Builders of small assembly machines often have to turn a gripper or workpiece between two fixed angles, where there is compressed air but no room or money for a servo axis. We sell automation parts online and want to offer them a pair of pneumatic rotary tables, for two stations side by side at 108 mm between axes. The pair arrives by parcel, set to 65° and 135°, ready to bolt down. Returns in this class come from leaks and from end positions that drift, so each end must be adjustable from outside and must not move as air pressure varies from 0.3 to 1 MPa.

The tables go into existing machines, which fixes the faces below. Nobody can reach the back, so all air connections and adjustments are at or near the front. The right station takes one hose from the gap between the tables. Customers use their own type of switch, a 4 mm round magnetic one, to report both ends. Air is filtered and unlubricated, up to 1 MPa.

| Target | Value |
|---|---|
| Volume | 20,000 pairs a year |
| Cost to make | €110 a pair at most, without fittings and switches |
| Swing | 190° |
| Torque | at least 1.6 N m at 0.5 MPa |
| Speed | 450°/s with light tooling; 0.001 kg m² through 90° in 0.5 s |
| Load on each table | 14 kg centred (137 N); 147 N sideways; 4 N m tilt |
| Size of one table, without air fittings | 160 long with its adjusters, 75 wide, 60 mm high |
| Mass of the pair | 2.4 kg at most |
| Opening up the axis | at least 8 mm |
| Tool face | eight M6 on 43 mm, 28 H9 register, 4 H9 pin slot |
| Mounting | M8 from above or M10 from below, 76 mm apart; 17 H9 centring |
| Air | R1/8 in front, M5 at the sides, 6 mm tube |

## Design

**What the two stations ask for**

The hard requirements pull against each other: 1.6 N m at 0.5 MPa in a table no more than 60 mm high, with an open axis and every air connection at or near the front. The moving load sets the stops. At 90° in 0.5 s with evenly rising speed, 0.001 kg m² arrives at 6.3 rad/s and carries ½ × 0.001 × 6.3² = 20 mJ.

**Two racks round one hollow pinion**

A vane is compact, but its seal has corners that are hard to keep tight, and leaks are what come back. I choose pistons with racks.

One 18 mm piston gives 127 N at 0.5 MPa. At 90% efficiency it would need a pitch radius of 14 mm and 46 mm of travel. Stroke and rack would each grow by 20 mm, and the table would pass 160 mm. One fatter piston on an 8 mm radius needs a 23.8 mm bore, which uses up the height.

Two 18 mm pistons on an 8 mm radius give 2 × 127 N × 8 mm × 0.9 = 1.83 N m, and 3.7 N m at 1 MPa. Two 16 mm pistons would give only 1.45 N m. Travel for 190° is 26.5 mm.

The second rack also helps at rest. One rack has about 0.08 mm of play at the pinion, or 0.6° at the table. With one piston on its stop, the other presses the pinion against it and takes up that play.

**Four chambers from two front ports**

If each port fed only the front chamber behind it, one piston would drive each way and torque would halve. So each port feeds the front chamber on its own side and the rear chamber on the other. The left port turns the table clockwise, the right one back.

Air reaches the back through two 3.2 mm passages in the body. There the two ways must cross. In the far cover each rises, passes over a cover screw under a top plate, and drops near the middle. The drops come out at heights of 23 and 11 mm, so the crossings pass each other. The narrowest place is inside the seal over the screw, about 2.6 × 1.2 = 3 mm².

**Body and covers at 40,000 a year**

The cost aim rules out a body milled from solid and covers full of cross drillings and plugs. The body is a 6063-T6 extrusion with passages, switch grooves and rough bores already in it. It is sawn to 95 mm, machined, honed and hard anodised. The bores lie 30 mm apart, which leaves 1 mm of wall beside the M10 mounting threads.

Both covers are die-cast A380 with their air channels cast in, so of the air ways only the threaded ports and one drop are drilled. They are impregnated against porosity and nickel plated. The far plate is 3 mm steel because it holds pressure; the port plate is 1 mm aluminium because it only closes a cored pocket.

**Teeth and pinion**

Module 0.8 with 20 teeth gives the 16 mm pitch diameter and leaves 2.5 mm between the tooth roots and a 9 mm bore. At 1 MPa a tooth carries 254 N. The rack is 8.1 mm wide at its tips, so bending in the pinion tooth is about 254 / (8.1 × 0.8 × 0.32) = 122 MPa. The pinion is 42CrMo4 with hardened teeth; the pistons are 303 stainless, for unlubricated air.

**Bearings and the table joint**

While the table turns, the racks push the pinion in opposite directions and their side loads cancel. Against a stop they add up to 509 N at 1 MPa. The bearings' middles are 33 mm apart. With the side load and tilt in the worst direction, the upper one sees about 510 N and the lower about 530 N. A 6805 and a 6801 have static ratings of roughly 2.6 and 1 kN.

Six M4 screws clamp the table and pinion on the upper inner ring. At 1 N m each they give 7.5 kN, which holds about 12 N m by friction. A 0.2 mm gap under the table's spigot makes sure that the ring is what gets clamped. The retainer holds the outer ring in the same way.

**An end position set by steel**

A bolt with a plain rubber tip would let the end angle change with pressure. Here the pad sits in a pocket and stands out 1 mm. It takes the blow, goes flush at an estimated 75 to 105 N, and then the steel rim stops the piston. At 0.3 MPa both pistons press on one bolt with 153 N, so the rim is already in contact. At 1 MPa the rim bears at most 509 N on 19 mm², or 27 MPa.

The bolts are M10×1, so one turn moves an end by 7.2°. A lock nut and a bonded washer hold and seal each one.

**Seals, switches and hoses**

One gasket shape serves both ends of the body, either face up, so it can't be fitted wrongly. U-cups seal the pistons and acetal rings carry their side load. The bores are relieved to 18.8 mm beside the pinion, so that the lips pass that opening safely on assembly.

Each piston carries a magnet facing the side grooves. Two switches per table lie in the grooves toward the 43 mm gap, and their leads run back through that gap. They slide in from the front, lead first, so the port cover's grooves are at least 4.8 mm wide. Grooves kept narrow to spare the ports' walls would close to 3.6 mm and stop a 4 mm switch. The left table has two front elbows. The right has a side elbow toward the gap and a front flow regulator; unused ports are plugged.

**Assembly and service**

- The lower bearing goes in first, then the greased pistons from the far end.
- A bar screwed to both pistons' rear faces holds the racks level while the pinion, with upper bearing and dowel, slides down between them.
- Retainer, table, covers and stops follow. Each port is then leak tested.
- Pads and washers are replaced from the front, with the air off.

**Check against the brief**

| Target | Verdict |
|---|---|
| Swing 190° | Met with the bolts backed out; on the left table an elbow must first be swivelled off one bolt |
| Delivered at 65° and 135° | Met: stops at −95° and −30°, and at −60° and 75° |
| Torque | Met by calculation, 1.83 N m; efficiency to be tested |
| 450°/s | To be tested; 254 mm² × 63 mm/s asks only 5 m/s of the 3 mm² air way |
| 0.001 kg m² in 0.5 s | To be tested; the pad should take an estimated 25 mJ or more, but only with the exhaust throttled |
| End steady from 0.3 to 1 MPa | To be tested; the rim bears throughout |
| 14 kg, 147 N, 4 N m | Met statically, with 530 N on a bearing rated at about 1 kN |
| Size | Met: 143 × 65 × 54 mm |
| Mass | Met by estimate, 2.07 kg |
| Axis opening | Met, 9 mm |
| Tool, mounting, air and switch interfaces | Met in the brief's sizes; whether the magnets work the switches from 12 mm away has to be tested |
| Air and adjustments at or near the front | Met for air and stops, and for putting the switches in; missed for setting them, as their screws face the gap. Reaching these with a key from the front has to be tried, and the model doesn't show it; failing that, the switches need a clamp worked from the front |
| Leaks | To be tested on every table |
| 20,000 pairs a year | Extrusion, die casting and cold forming suit it |
| Cost | Not costed, which must be done before release; the extruded body, cast air ways, shared gasket and cold-formed bolts serve it |

These weak spots stay open:

- 14 kg can't be turned fast. At 90° in 1 s the stops allow about 0.005 kg m², a 14 kg disc of only 27 mm radius. The buyer must say which heavy loads turn, and how fast; more needs outside dampers.
- The pads rely on throttled exhaust air. The pair has one regulator, so the other lines need throttles in the machine. The buyer must confirm these, or the pair needs three more regulators.
- The end ports have 0.7 mm of wall under the plate screw's pilot and 1.0 mm at the switch groove, where a groove too narrow for the switches would leave 1.6 mm. Fittings are tightened to 3 to 5 N m only. Their taper wedges the port open, so the cover must first be shown to take 5 N m without a crack or a leak, or the plate screws and ports must move.
- The racks are unhardened. At 1 MPa their flanks bear about 570 MPa, and annealed 303 starts to yield at a contact pressure near 400. They need a harder steel and then a life test, as wear would let the ends drift.
- The tool threads go right through the rim. A screw that is too long meets the retainer 0.5 mm below. The threads must end blind, or the instructions must limit screws to 10 mm of depth.

design.py (build123d, millimetres) builds the pieces and their assembly, and ends with product, the parts list, where each made piece names the folder of its shop programs. Its other words: bodies: what moves as one, the first standing still; joins: how the copies of a body hold; joints: a tree, each at 0 in the pose drawn; stops: copies that meet at the end of a range; couples: gears, screws, belts and cables; order: each copy with the way it comes from, and how far; show: about six seconds of the product at work; stands: false if it is held, hung or bolted down; mounted: what a wall, door or bench holds; bends: pressed aside as the other moves; carries: the load of its use; yearly: how many are made in a year; spec: the ratings, loads, sizes and flows of such a product; drives: what moves each axis; tools: tool points with their payload; harnesses: wires and cables with their ends, holds and runs, cut to length; tolerances: datums, sizes and fits that matter, by piece. Part 1 of 2:

FILE: design.py
"""A pair of twin-rack pneumatic rotary tables: 18 mm bores, 190 degrees of swing."""
from math import acos, cos, degrees, pi, radians, sin, sqrt, tan

from build123d import *


# Body. Its origin is the table's axis on the mounting face; the ports are toward -y.
WIDTH, HEIGHT, LENGTH = 65, 37, 117
PORT_COVER_T, FAR_COVER_T = 12, 10
BODY_FRONT, BODY_REAR = PORT_COVER_T - LENGTH / 2, LENGTH / 2 - FAR_COVER_T
EDGE, LEAD_IN, BREAK = 0.8, 0.5, 0.3
DRILL_POINT = 140
BORE_D, BORE_X, BORE_Z = 18, 15, 16  # H8 cylinders, honed to Ra 0.4, within 0.05 of their place from the table's axis
RELIEF, RELIEF_L = 0.4, 19  # where the gear room breaks in, each cylinder is wider than a free seal lip
RAMP_ANGLE, MOUTH_ANGLE = 14, 30  # the cones that close a lip again, at the relief and at the mouths
PASSAGE_D = 3.2  # lengthwise air passages, in line with the end ports
GROOVE_D, GROOVE_SLOT, GROOVE_X, GROOVE_ZS = 4.2, 3.2, 30, (23, 11)  # C-slots for 4 mm round cylinder switches
GROOVE_PLAY = 0.6  # wider in both covers, so that the switches slide through, from the front too
MOUNT_PITCH, MOUNT_D, MOUNT_CBORE_D, MOUNT_CBORE_DEPTH = 76, 8.6, 14, 8.5  # for ISO 4762 M8
MOUNT_THREAD, MOUNT_THREAD_DEPTH = 10, 15  # M10 from below
TOP_THREAD_SPAN = 34
SLOT_W, SLOT_L, SLOT_DEPTH = 4, 6, 4.5  # H9, for an ISO 2338 pin
BODY_SLOT_R, BODY_SLOT_ANGLE = 37, 135
BASE_SLOT_R = 25
CENTRING_D, CENTRING_DEPTH = 17, 2.5  # H9
GEAR_ROOM_D, FLANGE_ROOM_D, FLANGE_ROOM_Z = 22, 33.5, 32
BOSS_D, BOSS_PLAY, BOSS_TOP = 41, 0.05, 40  # carries the upper bearing's seat past its balls, and centres the retainer

# Tapped holes: thread, its depth, tap drill, its depth
M4, M4_CLEAR, M4_TAP_DRILL = 4, 4.5, 3.3
TOP_THREAD = (6, 8, 5, 9.6)
COVER_THREAD = (M4, 11.5, M4_TAP_DRILL, 13.6)
RETAINER_THREAD = (M4, 8.2, M4_TAP_DRILL, 9.6)
END_PORT = (9.728, 9.3, 8.6, 10.8)  # ISO 7-1 Rp1/8: 7.4 of full thread for the longest R1/8 stud, the tap's lead and a flat floor
END_PORT_PITCH = 0.907
SIDE_PORT = (5, 7, 4.2, 8.5)  # M5x0.8, through into the end port

# Bearings: bore, outside, width, inner ring's outside
UPPER_BEARING, UPPER_BEARING_Z = (25, 37, 7, 28.8), 34.5  # 6805
LOWER_BEARING, LOWER_BEARING_Z = (12, 21, 5, 14.9), CENTRING_DEPTH  # 6801
LOWER_SEAT_D = LOWER_BEARING[1] - 0.02  # N7
UPPER_BEARING_TOP, LOWER_BEARING_TOP = UPPER_BEARING_Z + UPPER_BEARING[2], LOWER_BEARING_Z + LOWER_BEARING[2]
CLAMP_GAP = 0.2  # under the retainer and under the table's spigot, so that both clamp rings up to 0.12 narrow

# Covers, die-cast. Their origin is the middle of the outer face's lower edge; the joint face is toward +y.
# The die parts at the joint face, and one slide forms all that lies under the plate.
OUTSIDE_DRAFT, GROOVE_DRAFT, PIN_DRAFT, POCKET_DRAFT = 1, 1.5, 2, 3
CAST_STOCK, CAST_CORNER, TIP_CORNER = 0.5, 0.8, 0.5
PORT_X, PORT_Z = 23, 28
SIDE_PORT_Y, SIDE_PORT_Z = 6.5, 30
SPOT_FACE_D, SPOT_FACE_DEPTH = 8, 0.3  # a flat seat for each side port's gasket
SIDE_PORT_X = WIDTH / 2 - SPOT_FACE_DEPTH
UPPER_SCREW, LOWER_SCREW = (11, 31), (25.5, 4.5)
FAR_UPPER_SCREW, FAR_SPOT_D = (10.5, 29.5), 6  # under the air channels; its thread starts level with the gasket's recess
SEAT_D, SEAT_DEPTH = 8.2, 4.2  # for ISO 4762 M4
FAR_SEAT_D, FAR_SEAT_DEPTH = 8.6, 2.4  # for ISO 7380 M4
CORED_SCREW_D, CORED_STOP_D, CORED_PORT_D, CORE_WEB = 4, 8.5, 8, 1  # cast under size with a web, and drilled out
POCKET_FLOOR, TOP_POCKET, TOP_POCKET_DEPTH = 3.5, (11, 6), 15  # pockets that keep the walls even
FOOT_POCKET, FOOT_POCKET_Z, WEB_POCKET, WEB_POCKET_Z = (18, 4), 4.5, (9, 5), 13.5
ARC_POCKET_R, ARC_POCKET_W, ARC_POCKET_ANGLES = 8, 3, (-80, 20)  # round the stop threads, inside the gasket's rings
CHAMBER_POCKET_D, FAR_PINS = 16, ((-29, 30.5), (1, 17), (29, 30.5))
TRANSFER_X, TRANSFER_D = 22.5, 5.5  # the gasket's hole at the end of each passage
CHANNEL_W, FEED_END, FEED_DEPTH = 3, (19, 22), 3  # in the port cover's joint face, from each port to its front chamber
WAY_D, WAY_DEPTH, INLET_X, CROSSING_DEPTH = 3.4, 5, 21, 1.5  # air ways in the far cover's joint face
RISER_XS, RISER_FOOT, DROP_XS, DROP_FOOT, DROP_D = (15.5, 19.5), 26.5, (3.5, 5.5), 22.5, 2.2  # the deep ends of the channels under the far plate
OUTLETS = ((DROP_XS[0], GROOVE_ZS[0]), (-2.5, GROOVE_ZS[1]))  # at two heights, so that the crossings pass each other
CHANNEL_X, CHANNEL_Y, CHANNEL_L = (DROP_XS[0] + RISER_XS[1]) / 2, 6.2, RISER_XS[1] - DROP_XS[0]
LOWER_DROP = (-DROP_XS[0], CHANNEL_Y, DROP_FOOT)  # drilled on down to the lower outlet
SEAL_SEAT_W = 5.6
PLATE_RIM, PLATE_PLAY, PLATE_CORNER = 1.2, 0.2, 0.5
PORT_PLATE_T = 1  # closes a cored pocket, and bears no pressure
FAR_PLATE_T = 3  # steel: 1 MPa in both channels and the seals' squeeze, 280 N, lift it 0.11 at most against 0.3 of squeeze
PORT_COVER_TOP, FAR_COVER_TOP = HEIGHT - PORT_PLATE_T, HEIGHT - FAR_PLATE_T
PLATE_SCREW_X, PLATE_HOLE_D, PLATE_CSK_D, PLATE_HEAD_D = 24.5, 2.2, 3.5, 3
# Thread-forming screws: diameter, pitch, length, pilot hole
PORT_PLATE_SCREW = (1.6, 0.35, 3, 1.45)  # short, as it stands over an end port
FAR_PLATE_SCREW = (2, 0.4, 8, 1.8)
PILOT_CLEAR = 0.5
RUBBER_T, RECESS_DEPTH, RECESS_PLAY = 1.5, 1.2, 0.4  # gaskets and seals are squeezed by a fifth, with room to spread
GASKET_HOLE_D, GASKET_LAND, SPREAD_HOLE_D = 19.2, 2.5, 4

# Rack and pinion
MODULE, TEETH, PRESSURE_ANGLE, BACKLASH = 0.8, 20, 20, 0.04
PITCH_R, TOOTH_PITCH = MODULE * TEETH / 2, pi * MODULE
TIP_R, ROOT_R = PITCH_R + MODULE, PITCH_R - 1.25 * MODULE
MM_PER_DEGREE = radians(PITCH_R)
PINION_FOOT, PINION_SHOULDER, TEETH_FROM, TEETH_TO, FLANGE_Z, PINION_TOP = 3, 7.8, 9, 21.5, 33, 38
NECK_D, NECK_FILLET, SHOULDER_D = 13.6, 1, 28  # the neck is the hob's run-out
JOURNAL_D, FOOT_D = UPPER_BEARING[0] + 0.01, LOWER_BEARING[0] - 0.01  # m5 in the locating bearing, g6 in the floating one
THROUGH_D = 9
DOWEL_D, DOWEL_L, DOWEL_R, DOWEL_OUT = 2.5, 8, 9.5, 3.3
DOWEL_TIGHT_D, DOWEL_SLIP_D = 2.48, 2.52
DOWEL_TIGHT_LIMITS = [0, 0.018]  # grips the smallest ISO 2338 m6 pin, as the hole is open to the gear room
SWING = 190
MID_SWING = -22.5  # the table's pin slot, from +x, when the racks are level; the dowel then points at the body's pin slot

# Piston, along z from its front face, with the rack toward +x
PISTON_D, PISTON_L, RACK_GAPS = 17.6, 65, 17  # without its bolt it lands on the port cover, all heads 3 clear of the pinion
PISTON_CHAMFER = 1  # keeps the head clear of the squeezed gasket at the end of the full swing
SEAL_AT, SEAL_GROOVE_W, SEAL_GROOVE_D = 1.4, 2.6, 13
RING_AT, RING_GROOVE_W, RING_GROOVE_D, HEAD_L = 5, 2.5, 15.6, 8.5
RACK_PITCH_X = BORE_X - PITCH_R
RACK_TIP_X = RACK_PITCH_X + MODULE
RING_D, RING_W, RING_GAP = 17.85, 2.3, 1.5
RING_LIMITS = [-0.06, 0.06]  # on both diameters: the ring always stands proud of the piston, and runs free in the bore
SEAL_W, SEAL_LIP = 2.3, 0.3
MAGNET_D, MAGNET_L, MAGNET_AT = 4, 10, 15  # a rod along the piston, as the switches sense the lengthwise field
MAGNET_SLOT_W, MAGNET_SLOT_L, MAGNET_FLOOR_X = 4.2, 13, -2.8
CLIP_D, CLIP_BORE, CLIP_T, CLIP_SEAT_D, CLIP_SEAT_X = 8.25, 4, 0.25, 8, -6.5  # the clip is drawn free
SETTING_THREAD, SETTING_X = (M4, 6, M4_TAP_DRILL, 8), -3  # off centre in the rear face: holds, clocks and draws the piston

# Retainer and table, at their heights above the mounting face. The table's pin slot is toward +x.
RETAINER_D, RETAINER_T = 61, 6.5
RETAINER_LIP_D, RETAINER_SCREW_R, RETAINER_CBORE_D, RETAINER_CBORE_DEPTH = 33.5, 25.5, 8.2, 2.6
RETAINER_FOOT, RETAINER_TOP = HEIGHT + CLAMP_GAP, HEIGHT + RETAINER_T
RETAINER_ROOM_D, RETAINER_STEP_Z = 37.6, BOSS_TOP + 0.5  # clear of the outer ring's rim and of the boss's top
TABLE_D, TABLE_T, TABLE_TOP = 60, 10, 54
RECESS_D, TABLE_RECESS_DEPTH, RECESS_CHAMFER = 28, 6, 1  # H9 tool register
WELL_D, WELL_Z = 26, 43.5
HUB_D, HUB_CLEAR, SPIGOT_D = 32, 0.5, 24.98
TABLE_FOOT = PINION_TOP + CLAMP_GAP
TOOL_PCD, TOOL_THREAD, TOOL_HOLES = 43, 6, 8
TABLE_SCREW_PCD, TABLE_SCREWS, TABLE_SCREW_ANGLE = 18, 6, 7.5

# Stops
STOP_X, STOP_D, STOP_PITCH = 13.75, 10, 1  # M10x1
STOP_OUT_MOST, STOP_CHAMFER = 26.5, 0.8
STOP_L = 39
KEY_AF, KEY_DEPTH = 5.05, 4.5  # for an ISO 2936 key
KEY_CONE_D = 5
# The pad, 90 Shore A, is bonded to the pocket's floor. It takes over 25 mJ as it is pressed flush, by about 100 N, and then fills
# 83% of the pocket; the bolt's steel rim bears the rest of the air's force and fixes the end of the swing
PAD_D, PAD_T, PAD_POCKET_D, PAD_POCKET_DEPTH = 5, 5, 6.2, 4
PAD_CONE = 0.5  # round the floor, centres the pad
NUT_AF, NUT_T = 14, 7
WASHER_D, WASHER_T, WASHER_LIP_D = 16, 1.5, 12
STOP_OUT_LEAST = WASHER_T + NUT_T  # flush with its nut

# Fittings, along z from the port's face, with the tube's socket toward +x
TUBE_D, TUBE_BORE, COLLAR_SLEEVE_D = 6, 4, 7.6
GUIDE_L, GUIDE_STEP = 1.2, 0.3  # the metal ring at each socket's mouth
PIPE_STUD_L = 6.5  # ISO 7-1 R1/8, wrenched home at 3 to 5 N m; the studs taper 1 in 16 and are drawn parallel
M5_STUD_L, BARB = 3.5, 0.5
PORT_GASKET_D, PORT_GASKET_FREE, PORT_GASKET_T = 7.6, 0.6, 0.5
CLAW_BITE, SOCKET_D = 0.2, 5.8  # the collet's claws bite the tube and the socket's seal squeezes it
BLACK_ELBOW = dict(height=15.4, neck=9.8, cone=(5.5, 6.5), d=12.6, mouth=15.5, floor=5)
WHITE_ELBOW = dict(height=10.2, neck=7, cone=(5.3, 8.5), d=11.6, mouth=16.5, floor=7)
REGULATOR = dict(height=6.1, neck=8.4, cone=(9.5, 12), d=11.8, mouth=20.5, floor=10)
NEEDLE_D, NEEDLE_PITCH, NEEDLE_LIFT, NEEDLE_SEAT_Z, REGULATOR_HEX = 4, 0.5, 4, 1, (11.3, 15.8)
BANJO_D, BANJO_BLEND, STEM_D, NEEDLE_THREAD_Z = 14, 0.5, 9, 9
NEEDLE_NUT_D, NEEDLE_NUT_T, KNOB_D, KNOB_T, KNOB_Z = 10, 2.4, 7.6, 4.6, 24.4
PIPE_AF, PIPE_OUT, M5_AF, PLUG_TOP = 10, 0.8, 8, 2
BLACK_STUD = (4.2, 10, 6.5, 9.6)  # top of the hexagon, the elbow's foot, the spigot's diameter and its end
WHITE_STUD = (2.9, 8.4, 5, 7)
SHORT_TUBE_END, ELBOW_TUBE_END, REGULATOR_TUBE_END = 27.5, 35, 37
CURL_FROM, CURL_R, CURL_ANGLE = 20, 55, 23

# Switches, along z from the sensing point, with the set screw along x
SWITCH_D, SWITCH_L, SWITCH_RIB, SWITCH_SCREW_AT = 4, 22, 2.8, -8
SWITCH_LIFT = (sqrt(GROOVE_D**2 - GROOVE_SLOT**2) - sqrt(SWITCH_D**2 - GROOVE_SLOT**2)) / 2  # against the groove's lips
SET_SCREW_D, SET_SCREW_L = 2, 4
LEAD_D = 2.7

# The two units are built alike, and differ in how they are set
UNITS = ("left", "right")
UNIT_AT = ((-54, 0), (54, 1))
TABLE_ANGLE = (-80, 17)  # of the pin slot, from +x
TURNED = [angle - MID_SWING for angle in TABLE_ANGLE]
FULL_ENDS = (-SWING / 2, SWING / 2)  # clockwise and anticlockwise, from mid swing
SET_ENDS = ((-SWING / 2, -30), (-60, 75))  # where each unit's bolts stop it
ELBOW_TILT, ELBOW_ASIDE = (-36, 160), 90
NUT_ANGLE = ((10, -5), (0, -20))
SIDES = (-1, 1)


def both_sides(x, z):
    return [(side * x, z) for side in SIDES]


def polar(r, angle):
    return r * cos(radians(angle)), r * sin(radians(angle))


def bolt_circle(d, count, start):
    return [polar(d / 2, start + 360 * k / count) for k in range(count)]


BORES = both_sides(BORE_X, BORE_Z)
PORTS = both_sides(PORT_X, PORT_Z)
STOPS = both_sides(STOP_X, BORE_Z)
GROOVES = [at for z in GROOVE_ZS for at in both_sides(GROOVE_X, z)]
COVER_SCREWS = both_sides(*UPPER_SCREW) + both_sides(*LOWER_SCREW)
FAR_SCREWS = both_sides(*FAR_UPPER_SCREW) + both_sides(*LOWER_SCREW)
MOUNTS = [(0, side * MOUNT_PITCH / 2) for side in SIDES]
TOP_THREADS = [at for _, y in MOUNTS for at in both_sides(TOP_THREAD_SPAN / 2, y)]
RETAINER_SCREWS = bolt_circle(2 * RETAINER_SCREW_R, 4, 45)
TOOL_THREADS = bolt_circle(TOOL_PCD, TOOL_HOLES, 180 / TOOL_HOLES)
HUB_SCREWS = bolt_circle(TABLE_SCREW_PCD, TABLE_SCREWS, TABLE_SCREW_ANGLE)
HUB_DOWEL = polar(DOWEL_R, BODY_SLOT_ANGLE - MID_SWING)
PINION_SCREWS = bolt_circle(TABLE_SCREW_PCD, TABLE_SCREWS, TABLE_SCREW_ANGLE + MID_SWING)
PINION_DOWEL = polar(DOWEL_R, BODY_SLOT_ANGLE)
FRONT, REAR, UP, DOWN = (0, -1, 0), (0, 1, 0), (0, 0, 1), (0, 0, -1)


def facing(origin, out, x_dir=None):
    """A place whose z points out of a face."""
    return Location(Plane(origin, x_dir=x_dir or (REAR if out[0] else (1, 0, 0)), z_dir=out))


def half_section(points, plane=Plane.XZ):
    """The sketch of a turned shape, from (radius, z) corners."""
    with BuildSketch(plane) as sketch:
        with BuildLine():
            Polyline(*points, close=True)
        make_face()
    return sketch.sketch


def point_length(d):
    return d / 2 / tan(radians(DRILL_POINT / 2))


def hole_shape(steps, mouth=0, pointed=True):
    """What drills and taps take out below z = 0: (diameter, depth) steps, with a chamfer at the mouth."""
    corners, z = [(0, 0)], 0
    if mouth:
        corners, z = [(0, 0), (steps[0][0] / 2 + mouth, 0)], -mouth
    for d, depth in steps:
        corners += [(d / 2, z), (d / 2, -depth)]
        z = -depth
    with BuildPart() as hole:
        revolve(half_section([*corners, (0, z - pointed * point_length(steps[-1][0]))]), Axis.Z)
    return hole.part


def tapped(sizes, pointed=True):
    return hole_shape([sizes[:2], sizes[2:]], BREAK, pointed)


def drill(shape, places):
    with Locations(*places):
        add(shape, mode=Mode.SUBTRACT)


def hexagon(af, z0, z1):
    """A hexagon with its corners chamfered at 30 degrees."""
    corner = af / sqrt(3) + 0.1
    flat = af / 2 - 0.2
    drop = (corner - flat) * tan(radians(30))
    with BuildPart() as head:
        with BuildSketch(Plane.XY.offset(z0)):
            RegularPolygon(af / 2, 6, major_radius=False)
        extrude(amount=z1 - z0)
        revolve(half_section([(0, z0), (flat, z0), (corner, z0 + drop), (corner, z1 - drop), (flat, z1), (0, z1)]), Axis.Z, mode=Mode.INTERSECT)
    return head.part


def key_socket(af, z):
    with BuildSketch(Plane.XY.offset(z)) as sketch:
        RegularPolygon(af / 2, 6, major_radius=False)
    return sketch.sketch


def cross_recess(size, z):
    with BuildSketch(Plane.XY.offset(z)) as sketch:
        Rectangle(size, size / 4)
        Rectangle(size / 4, size)
    return sketch.sketch


def knurled(d, ribs, z, t):
    """A disc with a straight knurl and chamfered ends."""
    face, rim, drop = d / 2 - LEAD_IN, d / 2 + 0.1, LEAD_IN + 0.1
    with BuildPart() as knob:
        with BuildSketch(Plane.XY.offset(z)):
            Polygon(*[polar(d / 2 - 0.3 * (k % 2), 180 * k / ribs) for k in range(2 * ribs)], align=None)
        extrude(amount=t)
        revolve(half_section([(0, z), (face, z), (rim, z + drop), (rim, z + t - drop), (face, z + t), (0, z + t)]), Axis.Z, mode=Mode.INTERSECT)
    return knob.part


def blank_outline():
    with BuildSketch() as sketch:
        Rectangle(WIDTH, HEIGHT, align=(Align.CENTER, Align.MIN))
        chamfer(sketch.vertices(), EDGE)
    return sketch.sketch


def switch_grooves(play=0):
    with BuildSketch() as sketch:
        with Locations(*GROOVES):
            Circle((GROOVE_D + play) / 2)
        with Locations(*[at for z in GROOVE_ZS for at in both_sides(WIDTH / 2, z)]):
            Rectangle(WIDTH - 2 * GROOVE_X, GROOVE_SLOT + play)
    return sketch.sketch


def outline():
    """The body's cross section: x across, y up."""
    with BuildSketch() as sketch:
        add(blank_outline())
        add(switch_grooves(), mode=Mode.SUBTRACT)
    return sketch.sketch


def gasket_outline(play=0):
    """Two rings, a bridge over the crossings, and an ear round each passage."""
    land = GASKET_LAND + play
    with BuildSketch() as sketch:
        with Locations(*BORES):
            Circle(GASKET_HOLE_D / 2 + land)
        with Locations((0, sum(GROOVE_ZS) / 2)):
            Rectangle(2 * BORE_X, GROOVE_ZS[0] - GROOVE_ZS[1] + CHANNEL_W + 2 * land)
        for x, z in both_sides(TRANSFER_X, PORT_Z):
            SlotCenterPoint(((x + BORE_X * x / TRANSFER_X) / 2, (z + BORE_Z) / 2), (x, z), TRANSFER_D + 2 * land)
    return sketch.sketch


def pin_slot(r, angle, z):
    with BuildSketch(Plane.XY.offset(z)) as sketch:
        with Locations(polar(r, angle)):
            SlotOverall(SLOT_L, SLOT_W, rotation=angle)
    return sketch.sketch


def cylinder_section(x):
    """Half a cylinder, from the floor of one gasket recess to the other: mouth, running length, ramp and relief."""
    bore, wide = x + BORE_D / 2, x + BORE_D / 2 + RELIEF
    ramp, mouth = (RELIEF / tan(radians(angle)) for angle in (RAMP_ANGLE, MOUTH_ANGLE))
    front, rear = ([(x, y), (wide, y), (bore, y - way * mouth), (bore, way * (RELIEF_L / 2 + ramp)), (wide, way * RELIEF_L / 2)]
                   for way, y in zip(SIDES, (BODY_FRONT + RECESS_DEPTH, BODY_REAR - RECESS_DEPTH)))
    return half_section(front + rear[::-1], Plane.XY.offset(BORE_Z))


def make_body():
    with BuildPart() as body:
        with BuildSketch(Plane.XZ.offset(-BODY_REAR)):
            add(outline())
            with Locations(*PORTS):
                Circle(PASSAGE_D / 2, mode=Mode.SUBTRACT)
        extrude(amount=BODY_REAR - BODY_FRONT)
        with BuildSketch(Plane.XY.offset(HEIGHT)):
            Circle((BOSS_D - BOSS_PLAY) / 2)
        extrude(amount=BOSS_TOP - HEIGHT)
        chamfer(body.edges().sort_by(Axis.Z)[-1], BREAK)
        # Gasket recesses and cylinders
        for way, y in zip(SIDES, (BODY_FRONT, BODY_REAR)):
            extrude(Plane.XZ.offset(-y) * gasket_outline(RECESS_PLAY), way * RECESS_DEPTH, mode=Mode.SUBTRACT)
        for x, z in BORES:
            revolve(cylinder_section(x), Axis((x, 0, z), REAR), mode=Mode.SUBTRACT)
        # Centring bore, lower bearing seat, gear room and upper bearing seat
        lower, upper, room = LOWER_SEAT_D / 2, UPPER_BEARING[1] / 2, GEAR_ROOM_D / 2
        revolve(half_section([
            (0, 0), (CENTRING_D / 2 + BREAK, 0), (CENTRING_D / 2, BREAK), (CENTRING_D / 2, LOWER_BEARING_Z),
            (lower, LOWER_BEARING_Z), (lower, LOWER_BEARING_TOP - BREAK), (lower + BREAK, LOWER_BEARING_TOP),
            (room, LOWER_BEARING_TOP), (room, FLANGE_ROOM_Z),
            (FLANGE_ROOM_D / 2, FLANGE_ROOM_Z), (FLANGE_ROOM_D / 2, UPPER_BEARING_Z), (upper, UPPER_BEARING_Z),
            (upper, BOSS_TOP - BREAK), (upper + BREAK, BOSS_TOP), (0, BOSS_TOP)]), Axis.Z, mode=Mode.SUBTRACT)
        # Mounting: bolted through from above, or from below
        drill(hole_shape([(MOUNT_CBORE_D, MOUNT_CBORE_DEPTH), (MOUNT_D, HEIGHT)], BREAK), [(*at, HEIGHT) for at in MOUNTS])
        drill(hole_shape([(MOUNT_THREAD, MOUNT_THREAD_DEPTH)], BREAK, False), [facing((*at, 0), DOWN) for at in MOUNTS])
        drill(tapped(TOP_THREAD), [(*at, HEIGHT) for at in TOP_THREADS])
        extrude(pin_slot(BODY_SLOT_R, BODY_SLOT_ANGLE, HEIGHT), -SLOT_DEPTH, mode=Mode.SUBTRACT)
        extrude(pin_slot(BASE_SLOT_R, BODY_SLOT_ANGLE, 0), SLOT_DEPTH, mode=Mode.SUBTRACT)
        # Threads for the retainer and the covers
        drill(tapped(RETAINER_THREAD), [(*at, HEIGHT) for at in RETAINER_SCREWS])
        drill(tapped(COVER_THREAD), [facing((x, BODY_FRONT, z), FRONT) for x, z in COVER_SCREWS])
        drill(hole_shape([(FAR_SPOT_D, RECESS_DEPTH)], pointed=False), [facing((x, BODY_REAR, z), REAR) for x, z in both_sides(*FAR_UPPER_SCREW)])
        for screw, y in ((LOWER_SCREW, BODY_REAR), (FAR_UPPER_SCREW, BODY_REAR - RECESS_DEPTH)):
            drill(tapped(COVER_THREAD), [facing((x, y, z), REAR) for x, z in both_sides(*screw)])
    return body.part


def tapered(sketch, way, depth, angle=POCKET_DRAFT, corner=0):
    """A shape that draws out of the die: it narrows from the sketch along its way, and its tip may be rounded."""
    with BuildPart() as shape:
        extrude(sketch, depth, dir=way)
        walls = shape.faces().filter_by(lambda face: abs(face.normal_at().dot(Vector(way))) < 0.5)
        draft(walls, Plane(sketch.faces()[0].center(), z_dir=way), angle)
        if corner:
            fillet(shape.edges().group_by(Axis((0, 0, 0), way))[-1], corner)
    return shape.part


def core_out(sketch, way, depth, angle=POCKET_DRAFT, corner=0):
    for face in sketch.faces():
        add(tapered(face, way, depth, angle, corner), mode=Mode.SUBTRACT)


def slots(ends, width):
    """Round-ended slots, each between two centres."""
    with BuildSketch() as sketch:
        for a, b in ends:
            SlotCenterPoint((Vector(a) + Vector(b)) / 2, b, width)
    return sketch.sketch


def circles(places, d):
    with BuildSketch() as sketch, Locations(*places):
        Circle(d / 2)
    return sketch.sketch


def open_seats(screw, edge_z, d):
    """A pair of screw seats that run out to the cover's edge."""
    return slots(zip(both_sides(*screw), both_sides(screw[0], edge_z)), d)


def plate_rebate(thickness, top):
    """The room between a cover's two rims."""
    foot, rise = WIDTH / 2 - PLATE_RIM, HEIGHT - top
    with BuildPart() as rebate:
        with BuildSketch(Plane.XZ.offset(-thickness - CAST_STOCK)):
            Polygon(*both_sides(foot, top), *both_sides(foot + rise * tan(radians(POCKET_DRAFT)), HEIGHT)[::-1], align=None)
        extrude(amount=thickness + 2 * CAST_STOCK)
    return rebate.part


def cover_casting(thickness, top, outer_y, screws, seat_depth, groove_play=0):
    """What both castings have: the body's outline with draft, the plate's rebate, cored screw holes and a pocket in the foot."""
    parting = Plane.XZ.offset(-thickness - CAST_STOCK)
    depth = thickness + CAST_STOCK - outer_y
    grooves = switch_grooves(groove_play + 2 * depth * tan(radians(GROOVE_DRAFT)))
    with BuildPart() as casting:
        add(tapered(parting * blank_outline(), FRONT, depth, OUTSIDE_DRAFT))
        core_out(Plane.XZ.offset(-outer_y) * grooves, REAR, depth, GROOVE_DRAFT)
        add(plate_rebate(thickness, top), mode=Mode.SUBTRACT)
        core_out(parting * circles(screws, CORED_SCREW_D), FRONT, thickness + CAST_STOCK - seat_depth - CORE_WEB, corner=CAST_CORNER)
        with BuildSketch(parting, mode=Mode.PRIVATE) as pocket, Locations((0, FOOT_POCKET_Z)):
            SlotOverall(*FOOT_POCKET)
        core_out(pocket.sketch, FRONT, thickness + CAST_STOCK - POCKET_FLOOR, corner=CAST_CORNER)
    return casting.part


def top_pocket():
    with BuildSketch(Plane.XY.offset(PORT_COVER_TOP)) as pocket, Locations((0, PORT_COVER_T / 2)):
        SlotOverall(*TOP_POCKET)
    return tapered(pocket.sketch, DOWN, TOP_POCKET_DEPTH, corner=CAST_CORNER)


def port_cover_casting():
    """With stock on both faces."""
    parting_y = PORT_COVER_T + CAST_STOCK
    outer, parting = Plane.XZ.offset(CAST_STOCK), Plane.XZ.offset(-parting_y)
    with BuildPart() as casting:
        add(cover_casting(PORT_COVER_T, PORT_COVER_TOP, -CAST_STOCK, COVER_SCREWS, SEAT_DEPTH, GROOVE_PLAY))
        add(top_pocket(), mode=Mode.SUBTRACT)
        for seats in (circles(both_sides(*UPPER_SCREW), SEAT_D), open_seats(LOWER_SCREW, 0, SEAT_D)):
            core_out(outer * seats, REAR, CAST_STOCK + SEAT_DEPTH)
        core_out(outer * circles(PORTS, CORED_PORT_D), REAR, parting_y - FEED_DEPTH - CORE_WEB, corner=CAST_CORNER)
        for face, way in ((outer, REAR), (parting, FRONT)):
            core_out(face * circles(STOPS, CORED_STOP_D), way, CAST_STOCK + (PORT_COVER_T - CORE_WEB) / 2, corner=CAST_CORNER)
        # Each port opens into a channel, which feeds the body's passage behind it and its own front chamber
        feeds = slots(zip(both_sides(TRANSFER_X, PORT_Z), both_sides(*FEED_END)), CHANNEL_W)
        core_out(parting * feeds, FRONT, CAST_STOCK + FEED_DEPTH, corner=CAST_CORNER)
        with BuildSketch(parting, mode=Mode.PRIVATE) as pockets:
            SlotArc(Edge.make_circle(ARC_POCKET_R, Plane((BORE_X, BORE_Z, 0)), *ARC_POCKET_ANGLES), ARC_POCKET_W)
            mirror(about=Plane.YZ)
            with Locations((0, WEB_POCKET_Z)):
                SlotOverall(*WEB_POCKET, rotation=90)
        core_out(pockets.sketch, FRONT, parting_y - POCKET_FLOOR, corner=CAST_CORNER)
    return casting.part


def plate_pilots(thickness, screw):
    _, _, length, pilot = screw
    drill(hole_shape([(pilot, length + PILOT_CLEAR)], pointed=False), [(*at, HEIGHT) for at in both_sides(PLATE_SCREW_X, thickness / 2)])


def make_port_cover():
    with BuildPart() as cover:
        add(port_cover_casting())
        split(bisect_by=Plane.XZ.offset(-PORT_COVER_T))
        split(bisect_by=Plane.XZ, keep=Keep.BOTTOM)
        drill(hole_shape([(M4_CLEAR, PORT_COVER_T)]), [facing((x, 0, z), FRONT) for x, z in COVER_SCREWS])
        drill(hole_shape([(STOP_D, PORT_COVER_T)], BREAK), [facing((x, 0, z), FRONT) for x, z in STOPS])
        drill(tapped(END_PORT, pointed=False), [facing((x, 0, z), FRONT) for x, z in PORTS])
        for shape, x in ((hole_shape([(SPOT_FACE_D, SPOT_FACE_DEPTH)], pointed=False), WIDTH / 2), (tapped(SIDE_PORT), SIDE_PORT_X)):
            drill(shape, [facing((side * x, SIDE_PORT_Y, SIDE_PORT_Z), (side, 0, 0)) for side in SIDES])
        plate_pilots(PORT_COVER_T, PORT_PLATE_SCREW)
    return cover.part


def air_channels():
    """Two channels under the far plate, each inside its seal's seat: up a riser, over the cover's screw, and down a drop."""
    floor = FAR_COVER_TOP - RECESS_DEPTH
    with BuildPart() as channels:
        for xs, width, top, foot in (((DROP_XS[0], RISER_XS[1]), SEAL_SEAT_W, FAR_COVER_TOP, floor),
                                     (RISER_XS, CHANNEL_W, floor, RISER_FOOT), (DROP_XS, CHANNEL_W, floor, DROP_FOOT)):
            for side in SIDES:
                add(tapered(Plane.XY.offset(top) * slots([[(side * x, CHANNEL_Y) for x in xs]], width), DOWN, top - foot, PIN_DRAFT, TIP_CORNER))
    return channels.part


def far_cover_casting():
    """With stock on the joint face."""
    parting_y = FAR_COVER_T + CAST_STOCK
    parting = Plane.XZ.offset(-parting_y)
    with BuildPart() as casting:
        add(cover_casting(FAR_COVER_T, FAR_COVER_TOP, 0, FAR_SCREWS, FAR_SEAT_DEPTH, GROOVE_PLAY))
        for screw, edge_z in ((FAR_UPPER_SCREW, HEIGHT), (LOWER_SCREW, 0)):
            core_out(Plane.XZ * open_seats(screw, edge_z, FAR_SEAT_D), REAR, FAR_SEAT_DEPTH)
        for pockets in (circles(BORES, CHAMBER_POCKET_D), circles(FAR_PINS, WAY_D)):
            core_out(parting * pockets, FRONT, parting_y - POCKET_FLOOR, corner=CAST_CORNER)
        # From each passage the air enters its channel, comes out in the middle, and follows a crossing to the opposite bore
        add(air_channels(), mode=Mode.SUBTRACT)
        core_out(parting * circles([*both_sides(INLET_X, PORT_Z), *OUTLETS], WAY_D), FRONT, CAST_STOCK + WAY_DEPTH)
        crossings = slots([(at, (side * BORE_X, at[1])) for side, at in zip(SIDES, OUTLETS)], CHANNEL_W)
        core_out(parting * crossings, FRONT, CAST_STOCK + CROSSING_DEPTH, corner=CAST_CORNER)
    return casting.part


def make_far_cover():
    with BuildPart() as cover:
        add(far_cover_casting())
        split(bisect_by=Plane.XZ.offset(-FAR_COVER_T))
        drill(hole_shape([(M4_CLEAR, FAR_COVER_T)]), [facing((x, 0, z), FRONT) for x, z in FAR_SCREWS])
        drill(hole_shape([(DROP_D, DROP_FOOT - OUTLETS[1][1])]), [LOWER_DROP])
        plate_pilots(FAR_COVER_T, FAR_PLATE_SCREW)
    return cover.part


def cover_plate(cover_t, t):
    with BuildPart() as plate:
        with BuildSketch():
            RectangleRounded(WIDTH - 2 * (PLATE_RIM + PLATE_PLAY), cover_t - 2 * PLATE_PLAY, PLATE_CORNER)
        extrude(amount=t)
        with Locations(*[(*at, t) for at in both_sides(PLATE_SCREW_X, 0)]):
            CounterSinkHole(PLATE_HOLE_D / 2, PLATE_CSK_D / 2, counter_sink_angle=90)
    return plate.part


def make_port_plate():
    return cover_plate(PORT_COVER_T, PORT_PLATE_T)


def make_far_plate():
    return cover_plate(FAR_COVER_T, FAR_PLATE_T)


def make_passage_seal():
    """An oval of round cord, 60 Shore A, that lies against the wall of its seat."""
    r = (SEAL_SEAT_W - RUBBER_T) / 2
    with BuildPart() as seal:
        for side in SIDES:
            cord = Plane.YZ.offset(side * CHANNEL_L / 2) * circles([(-side * r, 0)], RUBBER_T)
            extrude(cord, -side * CHANNEL_L)
            revolve(cord, Axis((side * CHANNEL_L / 2, 0, 0), UP), 180)
    return seal.part


def make_cover_gasket():
    """The same either face up, and at either end."""
    with BuildPart() as gasket:
        with BuildSketch():
            add(gasket_outline())
            with Locations(*BORES):
                Circle(GASKET_HOLE_D / 2, mode=Mode.SUBTRACT)
            with Locations(*both_sides(TRANSFER_X, PORT_Z)):
                Circle(TRANSFER_D / 2, mode=Mode.SUBTRACT)
            # Room for the bridge to spread into: a hole, and a window under each crossing of the far cover
            with Locations((0, sum(GROOVE_ZS) / 2)):
                Circle(SPREAD_HOLE_D / 2, mode=Mode.SUBTRACT)
            add(slots([both_sides(*at) for at in OUTLETS], WAY_D), mode=Mode.SUBTRACT)
        extrude(amount=RUBBER_T)
    return gasket.part


def disc(d, t, bore=0):
    with BuildPart() as piece:
        with BuildSketch():
            Circle(d / 2)
            if bore:
                Circle(bore / 2, mode=Mode.SUBTRACT)
        extrude(amount=t)
    return piece.part


def make_cushion_pad():
    return disc(PAD_D, PAD_T)


# Start, width and floor diameter of the piston's four grooves
PISTON_GROOVES = [(z, w, d) for at, w, d in ((SEAL_AT, SEAL_GROOVE_W, SEAL_GROOVE_D), (RING_AT, RING_GROOVE_W, RING_GROOVE_D))
                  for z in (at, PISTON_L - at - w)]


def magnet_slot():
    with BuildSketch(Plane.YZ.offset(MAGNET_FLOOR_X)) as sketch, Locations((0, MAGNET_AT)):
        SlotOverall(MAGNET_SLOT_L, MAGNET_SLOT_W, rotation=90)
    return sketch.sketch


def make_rack_piston():
    with BuildPart() as piston:
        with BuildSketch():
            Circle(PISTON_D / 2)
        extrude(amount=PISTON_L)
        chamfer(piston.edges().filter_by(GeomType.CIRCLE), PISTON_CHAMFER)
        for z, w, d in PISTON_GROOVES:
            revolve(half_section([(d / 2, z), (BORE_D / 2, z), (BORE_D / 2, z + w), (d / 2, z + w)]), Axis.Z, mode=Mode.SUBTRACT)
        # The flat between the heads, and the rack's tooth gaps
        flank, half_gap = tan(radians(PRESSURE_ANGLE)), TOOTH_PITCH / 4 + BACKLASH / 2
        gap = [(x, side * (half_gap + x * flank)) for x, side in ((-1.25 * MODULE, -1), (1.25 * MODULE, -1), (1.25 * MODULE, 1), (-1.25 * MODULE, 1))]
        with BuildSketch(Plane.XZ):
            with Locations((RACK_TIP_X, PISTON_L / 2)):
                Rectangle(PISTON_D, PISTON_L - 2 * HEAD_L, align=(Align.MIN, Align.CENTER))
            with Locations((RACK_PITCH_X, PISTON_L / 2)), GridLocations(0, TOOTH_PITCH, 1, RACK_GAPS):
                Polygon(*gap, align=None)
        extrude(amount=PISTON_D / 2, both=True, mode=Mode.SUBTRACT)
        # The magnet's slot, and the seat of its clip
        extrude(magnet_slot(), -PISTON_D / 2, mode=Mode.SUBTRACT)
        with BuildSketch(Plane.YZ.offset(CLIP_SEAT_X)), Locations((0, MAGNET_AT)):
            Circle(CLIP_SEAT_D / 2)
        extrude(amount=-PISTON_D / 2, mode=Mode.SUBTRACT)
        drill(tapped(SETTING_THREAD), [(SETTING_X, 0, PISTON_L)])
    return piston.part


def tooth_gap():
    """One involute tooth gap of the pinion, about +x."""
    angle = radians(PRESSURE_ANGLE)
    base = PITCH_R * cos(angle)

    def half_gap(r):
        roll = acos(min(base / r, 1))
        return degrees((TOOTH_PITCH / 4 + BACKLASH / 2) / PITCH_R + tan(roll) - roll - tan(angle) + angle)

    radii = [base + (TIP_R + 0.2 - base) * (k / 6) ** 1.5 for k in range(7)]
    with BuildSketch() as sketch:
        with BuildLine():
            for side in SIDES:
                Line(polar(ROOT_R, side * half_gap(base)), polar(base, side * half_gap(base)))
                Spline(*[polar(r, side * half_gap(r)) for r in radii])
            ThreePointArc(polar(ROOT_R, -half_gap(base)), (ROOT_R, 0), polar(ROOT_R, half_gap(base)))
            Line(*[polar(radii[-1], side * half_gap(radii[-1])) for side in SIDES])
        make_face()
    return sketch.sketch


def make_pinion():
    """As it stands at mid swing, with a tooth in the middle gap of each rack."""
    bore, foot, neck, flange, journal = THROUGH_D / 2, FOOT_D / 2, NECK_D / 2, SHOULDER_D / 2, JOURNAL_D / 2
    gap = tooth_gap()
    with BuildPart() as pinion:
        revolve(half_section([
            (bore, PINION_FOOT), (foot - LEAD_IN, PINION_FOOT), (foot, PINION_FOOT + LEAD_IN), (foot, PINION_SHOULDER), (neck, PINION_SHOULDER),
            (neck, TEETH_FROM), (TIP_R - LEAD_IN, TEETH_FROM), (TIP_R, TEETH_FROM + LEAD_IN), (TIP_R, TEETH_TO), (neck, TEETH_TO),
            (neck, FLANGE_Z), (flange - BREAK, FLANGE_Z), (flange, FLANGE_Z + BREAK), (flange, UPPER_BEARING_Z), (journal, UPPER_BEARING_Z),
            (journal, PINION_TOP - BREAK), (journal - BREAK, PINION_TOP), (bore, PINION_TOP)]), Axis.Z)
        fillet(pinion.edges().filter_by(GeomType.CIRCLE).filter_by(lambda e: abs(e.radius - neck) < 0.01).sort_by(Axis.Z)[-1], NECK_FILLET)
        with BuildSketch(Plane.XY.offset(TEETH_FROM)), PolarLocations(0, TEETH, 180 / TEETH):
            add(gap)
        extrude(amount=TEETH_TO - TEETH_FROM, mode=Mode.SUBTRACT)
        drill(hole_shape([(M4, PINION_TOP - FLANGE_Z)], BREAK, False), [(*at, PINION_TOP) for at in PINION_SCREWS])
        drill(hole_shape([(DOWEL_TIGHT_D, PINION_TOP - FLANGE_Z)], BREAK, False), [(*PINION_DOWEL, PINION_TOP)])
    return pinion.part


# The retainer's inside, from its foot to its lip: diameter, height
RETAINER_INSIDE = [(BOSS_D + 2 * BREAK, RETAINER_FOOT), (BOSS_D, RETAINER_FOOT + BREAK), (BOSS_D, RETAINER_STEP_Z), (RETAINER_ROOM_D, RETAINER_STEP_Z),
                   (RETAINER_ROOM_D, UPPER_BEARING_TOP), (RETAINER_LIP_D, UPPER_BEARING_TOP)]


def make_retainer():
    rim = RETAINER_D / 2
    with BuildPart() as retainer:
        revolve(half_section([
            *[(d / 2, z) for d, z in RETAINER_INSIDE], (RETAINER_LIP_D / 2, RETAINER_TOP), (rim - LEAD_IN, RETAINER_TOP),
            (rim, RETAINER_TOP - LEAD_IN), (rim, RETAINER_FOOT + BREAK), (rim - BREAK, RETAINER_FOOT)]), Axis.Z)
        with Locations(*[(*at, RETAINER_TOP) for at in RETAINER_SCREWS]):
            CounterBoreHole(M4_CLEAR / 2, RETAINER_CBORE_D / 2, RETAINER_CBORE_DEPTH)
    return retainer.part


def make_table():
    rim, under, ledge, spigot = TABLE_D / 2, TABLE_TOP - TABLE_T, TABLE_TOP - TABLE_RECESS_DEPTH, SPIGOT_D / 2
    with BuildPart() as table:
        revolve(half_section([
            (THROUGH_D / 2, TABLE_FOOT), (spigot - BREAK, TABLE_FOOT), (spigot, TABLE_FOOT + BREAK), (spigot, UPPER_BEARING_TOP),
            (SHOULDER_D / 2, UPPER_BEARING_TOP), (SHOULDER_D / 2, UPPER_BEARING_TOP + HUB_CLEAR), (HUB_D / 2, UPPER_BEARING_TOP + HUB_CLEAR),
            (HUB_D / 2, under), (rim - LEAD_IN, under), (rim, under + LEAD_IN), (rim, TABLE_TOP - EDGE), (rim - EDGE, TABLE_TOP),
            (RECESS_D / 2 + RECESS_CHAMFER, TABLE_TOP), (RECESS_D / 2, TABLE_TOP - RECESS_CHAMFER), (RECESS_D / 2, ledge),
            (WELL_D / 2 + BREAK, ledge), (WELL_D / 2, ledge - BREAK), (WELL_D / 2, WELL_Z),
            (THROUGH_D / 2 + BREAK, WELL_Z), (THROUGH_D / 2, WELL_Z - BREAK)]), Axis.Z)
        drill(hole_shape([(TOOL_THREAD, TABLE_T)], BREAK, False), [(*at, TABLE_TOP) for at in TOOL_THREADS])
        extrude(pin_slot(TOOL_PCD / 2, 0, TABLE_TOP), -SLOT_DEPTH, mode=Mode.SUBTRACT)
        chamfer(table.edges(Select.LAST).group_by(Axis.Z)[-1], BREAK)
        with Locations(*[(*at, WELL_Z) for at in HUB_SCREWS]):
            Hole(M4_CLEAR / 2)
        with Locations((*HUB_DOWEL, WELL_Z)):
            Hole(DOWEL_SLIP_D / 2)
    return table.part


PAD_POCKET = [(0, PAD_POCKET_DEPTH), (PAD_POCKET_D / 2 - PAD_CONE, PAD_POCKET_DEPTH), (PAD_POCKET_D / 2, PAD_POCKET_DEPTH - PAD_CONE),
              (PAD_POCKET_D / 2, BREAK), (PAD_POCKET_D / 2 + BREAK, 0)]


def make_stop_bolt():
    """From the pad's end at z = 0 to the key's end."""
    with BuildPart() as bolt:
        with BuildSketch():
            Circle(STOP_D / 2)
        extrude(amount=STOP_L)
        chamfer(bolt.edges().filter_by(GeomType.CIRCLE), STOP_CHAMFER)
        revolve(half_section([*PAD_POCKET, (0, 0)]), Axis.Z, mode=Mode.SUBTRACT)
        drill(hole_shape([(KEY_CONE_D, KEY_DEPTH)], LEAD_IN), [(0, 0, STOP_L)])
        extrude(key_socket(KEY_AF, STOP_L), -KEY_DEPTH, mode=Mode.SUBTRACT)
    return bolt.part


def make_wear_ring():
    with BuildPart() as ring:
        with BuildSketch():
            Circle(RING_D / 2)
            Circle(RING_GROOVE_D / 2, mode=Mode.SUBTRACT)
            Rectangle(RING_D, RING_GAP, align=(Align.MIN, Align.CENTER), mode=Mode.SUBTRACT)
        extrude(amount=RING_W)
    return ring.part


# Bought parts


def turned(points):
    with BuildPart() as piece:
        revolve(half_section(points), Axis.Z)
    return piece.part


def make_piston_seal():
    """A U-cup, free, with its lips toward +z."""
    inner, outer = SEAL_GROOVE_D / 2, BORE_D / 2
    middle = (inner + outer) / 2
    return turned([(inner, 0), (outer - 0.1, 0), (outer + SEAL_LIP, SEAL_W - 0.4), (outer, SEAL_W), (middle + 0.6, SEAL_W),
                   (middle + 0.2, SEAL_W / 2), (middle - 0.2, SEAL_W / 2), (middle - 0.5, SEAL_W), (inner, SEAL_W), (inner - 0.1, SEAL_W - 0.4)])


def make_inner_ring(bearing):
    bore, _, width, shoulder = bearing
    with BuildPart() as ring:
        add(disc(shoulder, width, bore))
        chamfer(ring.edges().filter_by(GeomType.CIRCLE).sort_by(SortBy.RADIUS)[:2], BREAK)
    return ring.part


def make_outer_ring(bearing):
    _, d, width, shoulder = bearing
    with BuildPart() as ring:
        add(disc(d, width, shoulder + 0.4))
        chamfer(ring.edges().filter_by(GeomType.CIRCLE).sort_by(SortBy.RADIUS)[-2:], BREAK)
    return ring.part


def shank(d, length):
    return [(0, -length), (0.38 * d, -length), (d / 2, 0.12 * d - length), (d / 2, 0)]


def make_cap_screw(length):
    with BuildPart() as screw:
        revolve(half_section([*shank(M4, length), (3.5, 0), (3.5, 3.6), (3.1, 4), (0, 4)]), Axis.Z)
        extrude(key_socket(3, 4), -2.2, mode=Mode.SUBTRACT)
    return screw.part


def make_button_screw(length):
    with BuildPart() as screw:
        revolve(half_section([*shank(M4, length), (3.8, 0), (3.8, 0.3), (3.4, 0.9), (2.6, 1.7), (1.6, 2.2), (0, 2.2)]), Axis.Z)
        extrude(key_socket(2.5, 2.2), -1.3, mode=Mode.SUBTRACT)
    return screw.part


def make_plate_screw(sizes):
    size, _, length, _ = sizes
    cone = [(d / 2, (d - PLATE_CSK_D) / 2) for d in (size, PLATE_HEAD_D)]
    with BuildPart() as screw:
        revolve(half_section([*shank(size, length)[:3], *cone, (PLATE_HEAD_D / 2, 0), (0, 0)]), Axis.Z)
        extrude(cross_recess(1.8, 0), -0.6, mode=Mode.SUBTRACT)
    return screw.part


def make_switch_screw():
    with BuildPart() as screw:
        revolve(half_section([*shank(SET_SCREW_D, SET_SCREW_L), (0, 0)]), Axis.Z)
        extrude(key_socket(0.9, 0), -1.5, mode=Mode.SUBTRACT)
    return screw.part


def chamfered_pin(d, length, edge):
    with BuildPart() as pin:
        add(disc(d, length))
        chamfer(pin.edges().filter_by(GeomType.CIRCLE), edge)
    return pin.part


def make_dowel():
    return chamfered_pin(DOWEL_D, DOWEL_L, 0.25)


def make_magnet():
    return chamfered_pin(MAGNET_D, MAGNET_L, 0.2)


def make_magnet_clip():
    with BuildPart() as clip:
        with BuildSketch():
            Circle(CLIP_D / 2)
            Circle(CLIP_BORE / 2, mode=Mode.SUBTRACT)
            with PolarLocations(CLIP_D / 2, 6):
                Circle(1, mode=Mode.SUBTRACT)
        extrude(amount=CLIP_T)
    return clip.part


def make_lock_nut():
    with BuildPart() as nut:
        add(hexagon(NUT_AF, 0, NUT_T))
        Hole(STOP_D / 2)
    return nut.part


def make_seal_washer():
    return disc(WASHER_D, WASHER_T, WASHER_LIP_D)


def make_washer_lip():
    """The rubber that is bonded inside the seal washer, free: it stands proud of both faces and into the thread."""
    inner, outer = STOP_D / 2 - 0.2, WASHER_LIP_D / 2
    return turned([(outer, 0), (outer, WASHER_T), (outer - 0.3, WASHER_T + 0.15), (inner, WASHER_T + 0.15), (inner, -0.15), (outer - 0.3, -0.15)])


def make_side_plug():
    with BuildPart() as plug:
        revolve(half_section([*shank(SIDE_PORT[0], M5_STUD_L)[:3], (SIDE_PORT[0] / 2, PLUG_TOP), (0, PLUG_TOP)]), Axis.Z)
        add(hexagon(M5_AF, PORT_GASKET_T, PLUG_TOP))
    return plug.part


def make_port_gasket():
    return disc(PORT_GASKET_D, PORT_GASKET_FREE, SIDE_PORT[0])


def pipe_stud(top):
    r = END_PORT[0] / 2
    return [(0, -PIPE_STUD_L), (r - 0.6, -PIPE_STUD_L), (r, 0.6 - PIPE_STUD_L), (r, top)]


def make_end_plug():
    with BuildPart() as plug:
        revolve(half_section([*pipe_stud(PIPE_OUT - BREAK), (END_PORT[0] / 2 - BREAK, PIPE_OUT), (0, PIPE_OUT)]), Axis.Z)
        extrude(key_socket(KEY_AF, PIPE_OUT), -3.5, mode=Mode.SUBTRACT)
    return plug.part


def socket_axis(fitting):
    return Axis((0, 0, fitting["height"]), (1, 0, 0))

def along_socket(fitting, points):
    """The half section of a shape round a fitting's socket, from (x, radius) corners."""
    return half_section(points, Plane.XY.offset(fitting["height"]))


def socket_outside(fitting):
    neck, r, mouth, (start, end) = fitting["neck"] / 2, fitting["d"] / 2, fitting["mouth"], fitting["cone"]
    return along_socket(fitting, [(0, 0), (0, neck), (start, neck), (end, r), (mouth - GUIDE_L, r), (mouth - GUIDE_L, 0)])


def collar_barb(mouth):
    sleeve = COLLAR_SLEEVE_D / 2
    return [(mouth - 4, sleeve + BARB), (mouth - 3, sleeve + BARB), (mouth - 3, sleeve)]


def spigot_end(d, z):
    return [(d / 2, z - 1), (d / 2 + BARB, z - 1), (d / 2 + BARB, z)]


def socket_inside(fitting):
    floor, mouth, way = fitting["floor"], fitting["mouth"], TUBE_BORE / 2 - 0.3
    return along_socket(fitting, [(0, 0), (0, way), (floor, way), (floor, SOCKET_D / 2), (mouth - 4, SOCKET_D / 2),
                                  *collar_barb(mouth), (mouth, COLLAR_SLEEVE_D / 2), (mouth, 0)])


def make_guide(fitting):
    with BuildPart() as guide:
        with BuildSketch(Plane.YZ.offset(fitting["mouth"])), Locations((0, fitting["height"])):
            Circle(fitting["d"] / 2 - GUIDE_STEP)
            Circle(COLLAR_SLEEVE_D / 2, mode=Mode.SUBTRACT)
        extrude(amount=-GUIDE_L)
        fillet(guide.edges().filter_by(GeomType.CIRCLE).sort_by(SortBy.RADIUS)[-2:], BREAK)
    return guide.part


def make_collar(fitting, d, t):
    mouth, bore, sleeve = fitting["mouth"], TUBE_D / 2, COLLAR_SLEEVE_D / 2
    with BuildPart() as collar:
        revolve(along_socket(fitting, [(mouth - 2, bore), (mouth - 4, bore - CLAW_BITE), *collar_barb(mouth), (mouth + 1, sleeve), (mouth + 1, d / 2),
                                       (mouth + 1 + t, d / 2), (mouth + 1 + t, bore)]), socket_axis(fitting))
        fillet(collar.edges().filter_by(GeomType.CIRCLE).sort_by(SortBy.RADIUS)[-2:], 0.4)
    return collar.part


def elbow_body(fitting, foot_z, foot_d, spigot_d, spigot_top):
    neck, height, way = fitting["neck"] / 2, fitting["height"], TUBE_BORE / 2
    with BuildPart() as elbow:
        with BuildSketch(Plane.XY.offset(foot_z)):
            Circle(neck + 0.1)
        extrude(amount=height + neck + 0.1 - foot_z)
        fillet(elbow.edges().sort_by(Axis.Z)[-1], 0.8 * neck)
        with BuildSketch(Plane.XY.offset(foot_z)):
            Circle(foot_d / 2)
        extrude(amount=spigot_top - foot_z)
        if foot_d / 2 > neck + LEAD_IN:
            chamfer(elbow.edges().filter_by(GeomType.CIRCLE).sort_by(SortBy.RADIUS)[-2:], BREAK)
        revolve(socket_outside(fitting), socket_axis(fitting))
        revolve(socket_inside(fitting), socket_axis(fitting), mode=Mode.SUBTRACT)
        revolve(half_section([(0, foot_z), (spigot_d / 2, foot_z), *spigot_end(spigot_d, spigot_top), (way, spigot_top),
                              (way, height + way), (0, height + way)]), Axis.Z, mode=Mode.SUBTRACT)
    return elbow.part


def make_black_stud():
    top, _, spigot, end = BLACK_STUD
    with BuildPart() as stud:
        revolve(half_section([*pipe_stud(PIPE_OUT), (spigot / 2, PIPE_OUT), *spigot_end(spigot, end), (0, end)]), Axis.Z)
        add(hexagon(PIPE_AF, PIPE_OUT, top))
        Hole(TUBE_BORE / 2)
    return stud.part


def make_black_elbow():
    return elbow_body(BLACK_ELBOW, *BLACK_STUD)


def make_white_stud():
    top, _, spigot, end = WHITE_STUD
    with BuildPart() as stud:
        revolve(half_section([*shank(SIDE_PORT[0], M5_STUD_L)[:3], *spigot_end(spigot, end), (0, end)]), Axis.Z)
        add(hexagon(M5_AF, PORT_GASKET_T, top))
        Hole(1.25)
    return stud.part


def make_white_elbow():
    return elbow_body(WHITE_ELBOW, *WHITE_STUD)


def make_regulator_stem():
    with BuildPart() as stem:
        revolve(half_section([*pipe_stud(PIPE_OUT), (STEM_D / 2, PIPE_OUT), (STEM_D / 2, REGULATOR_HEX[0]), (0, REGULATOR_HEX[0])]), Axis.Z)
        add(hexagon(PIPE_AF, *REGULATOR_HEX))
        # Seat, valve room, the needle's thread, and the way to the socket
        revolve(half_section([(0, -PIPE_STUD_L), (1.5, -PIPE_STUD_L), (1.5, NEEDLE_SEAT_Z), (3.2, NEEDLE_SEAT_Z), (3.2, NEEDLE_THREAD_Z),
                              (NEEDLE_D / 2, NEEDLE_THREAD_Z), (NEEDLE_D / 2, REGULATOR_HEX[1]), (0, REGULATOR_HEX[1])]), Axis.Z, mode=Mode.SUBTRACT)
        revolve(socket_inside(REGULATOR), socket_axis(REGULATOR), mode=Mode.SUBTRACT)
    return stem.part


def make_regulator_body():
    with BuildPart() as banjo:
        with BuildSketch(Plane.XY.offset(PIPE_OUT)):
            Circle(BANJO_D / 2)
        extrude(amount=REGULATOR_HEX[0] - PIPE_OUT)
        fillet(banjo.edges().filter_by(GeomType.CIRCLE), 0.4)
        revolve(socket_outside(REGULATOR), socket_axis(REGULATOR))
        fillet(banjo.edges().filter_by(GeomType.BSPLINE), BANJO_BLEND)
        revolve(socket_inside(REGULATOR), socket_axis(REGULATOR), mode=Mode.SUBTRACT)
        Hole(STEM_D / 2)
    return banjo.part


def make_regulator_nut():
    with BuildPart() as nut:
        add(knurled(NEEDLE_NUT_D, 24, REGULATOR_HEX[1], NEEDLE_NUT_T))
        Hole(NEEDLE_D / 2, 2 * KNOB_Z)
    return nut.part


def make_regulator_needle():
    shoulder = NEEDLE_SEAT_Z + NEEDLE_LIFT
    with BuildPart() as needle:
        revolve(half_section([(0, shoulder - 3), (0.6, shoulder - 3), (1.45, shoulder), (NEEDLE_D / 2, shoulder), (NEEDLE_D / 2, KNOB_Z), (0, KNOB_Z)]), Axis.Z)
        add(knurled(KNOB_D, 20, KNOB_Z, KNOB_T))
    return needle.part


def make_tube(fitting, end):
    """A straight stub of tube, from the floor of its socket."""
    with BuildPart() as tube:
        with BuildSketch(Plane.YZ.offset(fitting["floor"])), Locations((0, fitting["height"])):
            Circle(TUBE_D / 2)
            Circle(TUBE_BORE / 2, mode=Mode.SUBTRACT)
        extrude(amount=end - fitting["floor"])
    return tube.part


def make_curled_tube():
    with BuildPart() as tube:
        add(make_tube(BLACK_ELBOW, CURL_FROM))
        revolve(tube.faces().sort_by(Axis.X)[-1], Axis((CURL_FROM, 0, BLACK_ELBOW["height"] - CURL_R), REAR), CURL_ANGLE)
    return tube.part


def make_switch():
    with BuildPart() as switch:
        with BuildSketch():
            Circle(SWITCH_D / 2)
            Rectangle(WIDTH / 2 - GROOVE_X - SWITCH_LIFT, SWITCH_RIB, align=(Align.MIN, Align.CENTER))
        extrude(amount=SWITCH_L / 2, both=True)
        with Locations(facing((0, 0, SWITCH_SCREW_AT), (1, 0, 0))):
            Hole(SET_SCREW_D / 2)
    return switch.part


# Places. Lists run through the left unit, then the right; within a unit from left to right.


def rack_front(side, angle):
    """Where a piston's front face is when the table stands at that angle from mid swing."""
    return side * MM_PER_DEGREE * angle - PISTON_L / 2


def stop_out(side, ends):
    """How far a stop bolt stands out of the cover: the right one ends the swing clockwise, the left one anticlockwise."""
    return STOP_L - LENGTH / 2 - rack_front(side, ends[side < 0])


def spot(place, x=0, y=0, z=0):
    return [round(v, 3) for v in (place * Pos(x, y, z)).position]


PAIRS = [(unit, side) for unit in range(2) for side in SIDES]
at_unit = [Pos(*at) for at in UNIT_AT]
at_table = [place * Rot(0, 0, angle) for place, angle in zip(at_unit, TABLE_ANGLE)]
at_pinion = [place * Rot(0, 0, -MID_SWING) for place in at_table]
at_port_cover = [place * Pos(0, -LENGTH / 2) for place in at_unit]
at_far_cover = [place * Pos(0, LENGTH / 2) * Rot(0, 0, 180) for place in at_unit]
at_gasket = [place * facing((0, y, 0), FRONT) for place in at_unit for y in (BODY_FRONT + RECESS_DEPTH, BODY_REAR - RECESS_DEPTH + RUBBER_T)]
at_piston = [at_unit[u] * facing((side * BORE_X, rack_front(side, TURNED[u]), BORE_Z), REAR, (-side, 0, 0)) for u, side in PAIRS]
on_piston_seal = [facing((0, 0, SEAL_AT + SEAL_GROOVE_W), DOWN), Pos(0, 0, PISTON_L - SEAL_AT - SEAL_GROOVE_W)]
on_piston_ring = [Pos(0, 0, z + (w - RING_W) / 2) for z, w, _ in PISTON_GROOVES[2:]]
at_stop_seat = [at_port_cover[u] * facing((side * STOP_X, 0, BORE_Z), FRONT) for u, side in PAIRS]
stops_out = [stop_out(side, SET_ENDS[u]) for u, side in PAIRS]
at_stop = [seat * Pos(0, 0, out - STOP_L) for seat, out in zip(at_stop_seat, stops_out)]
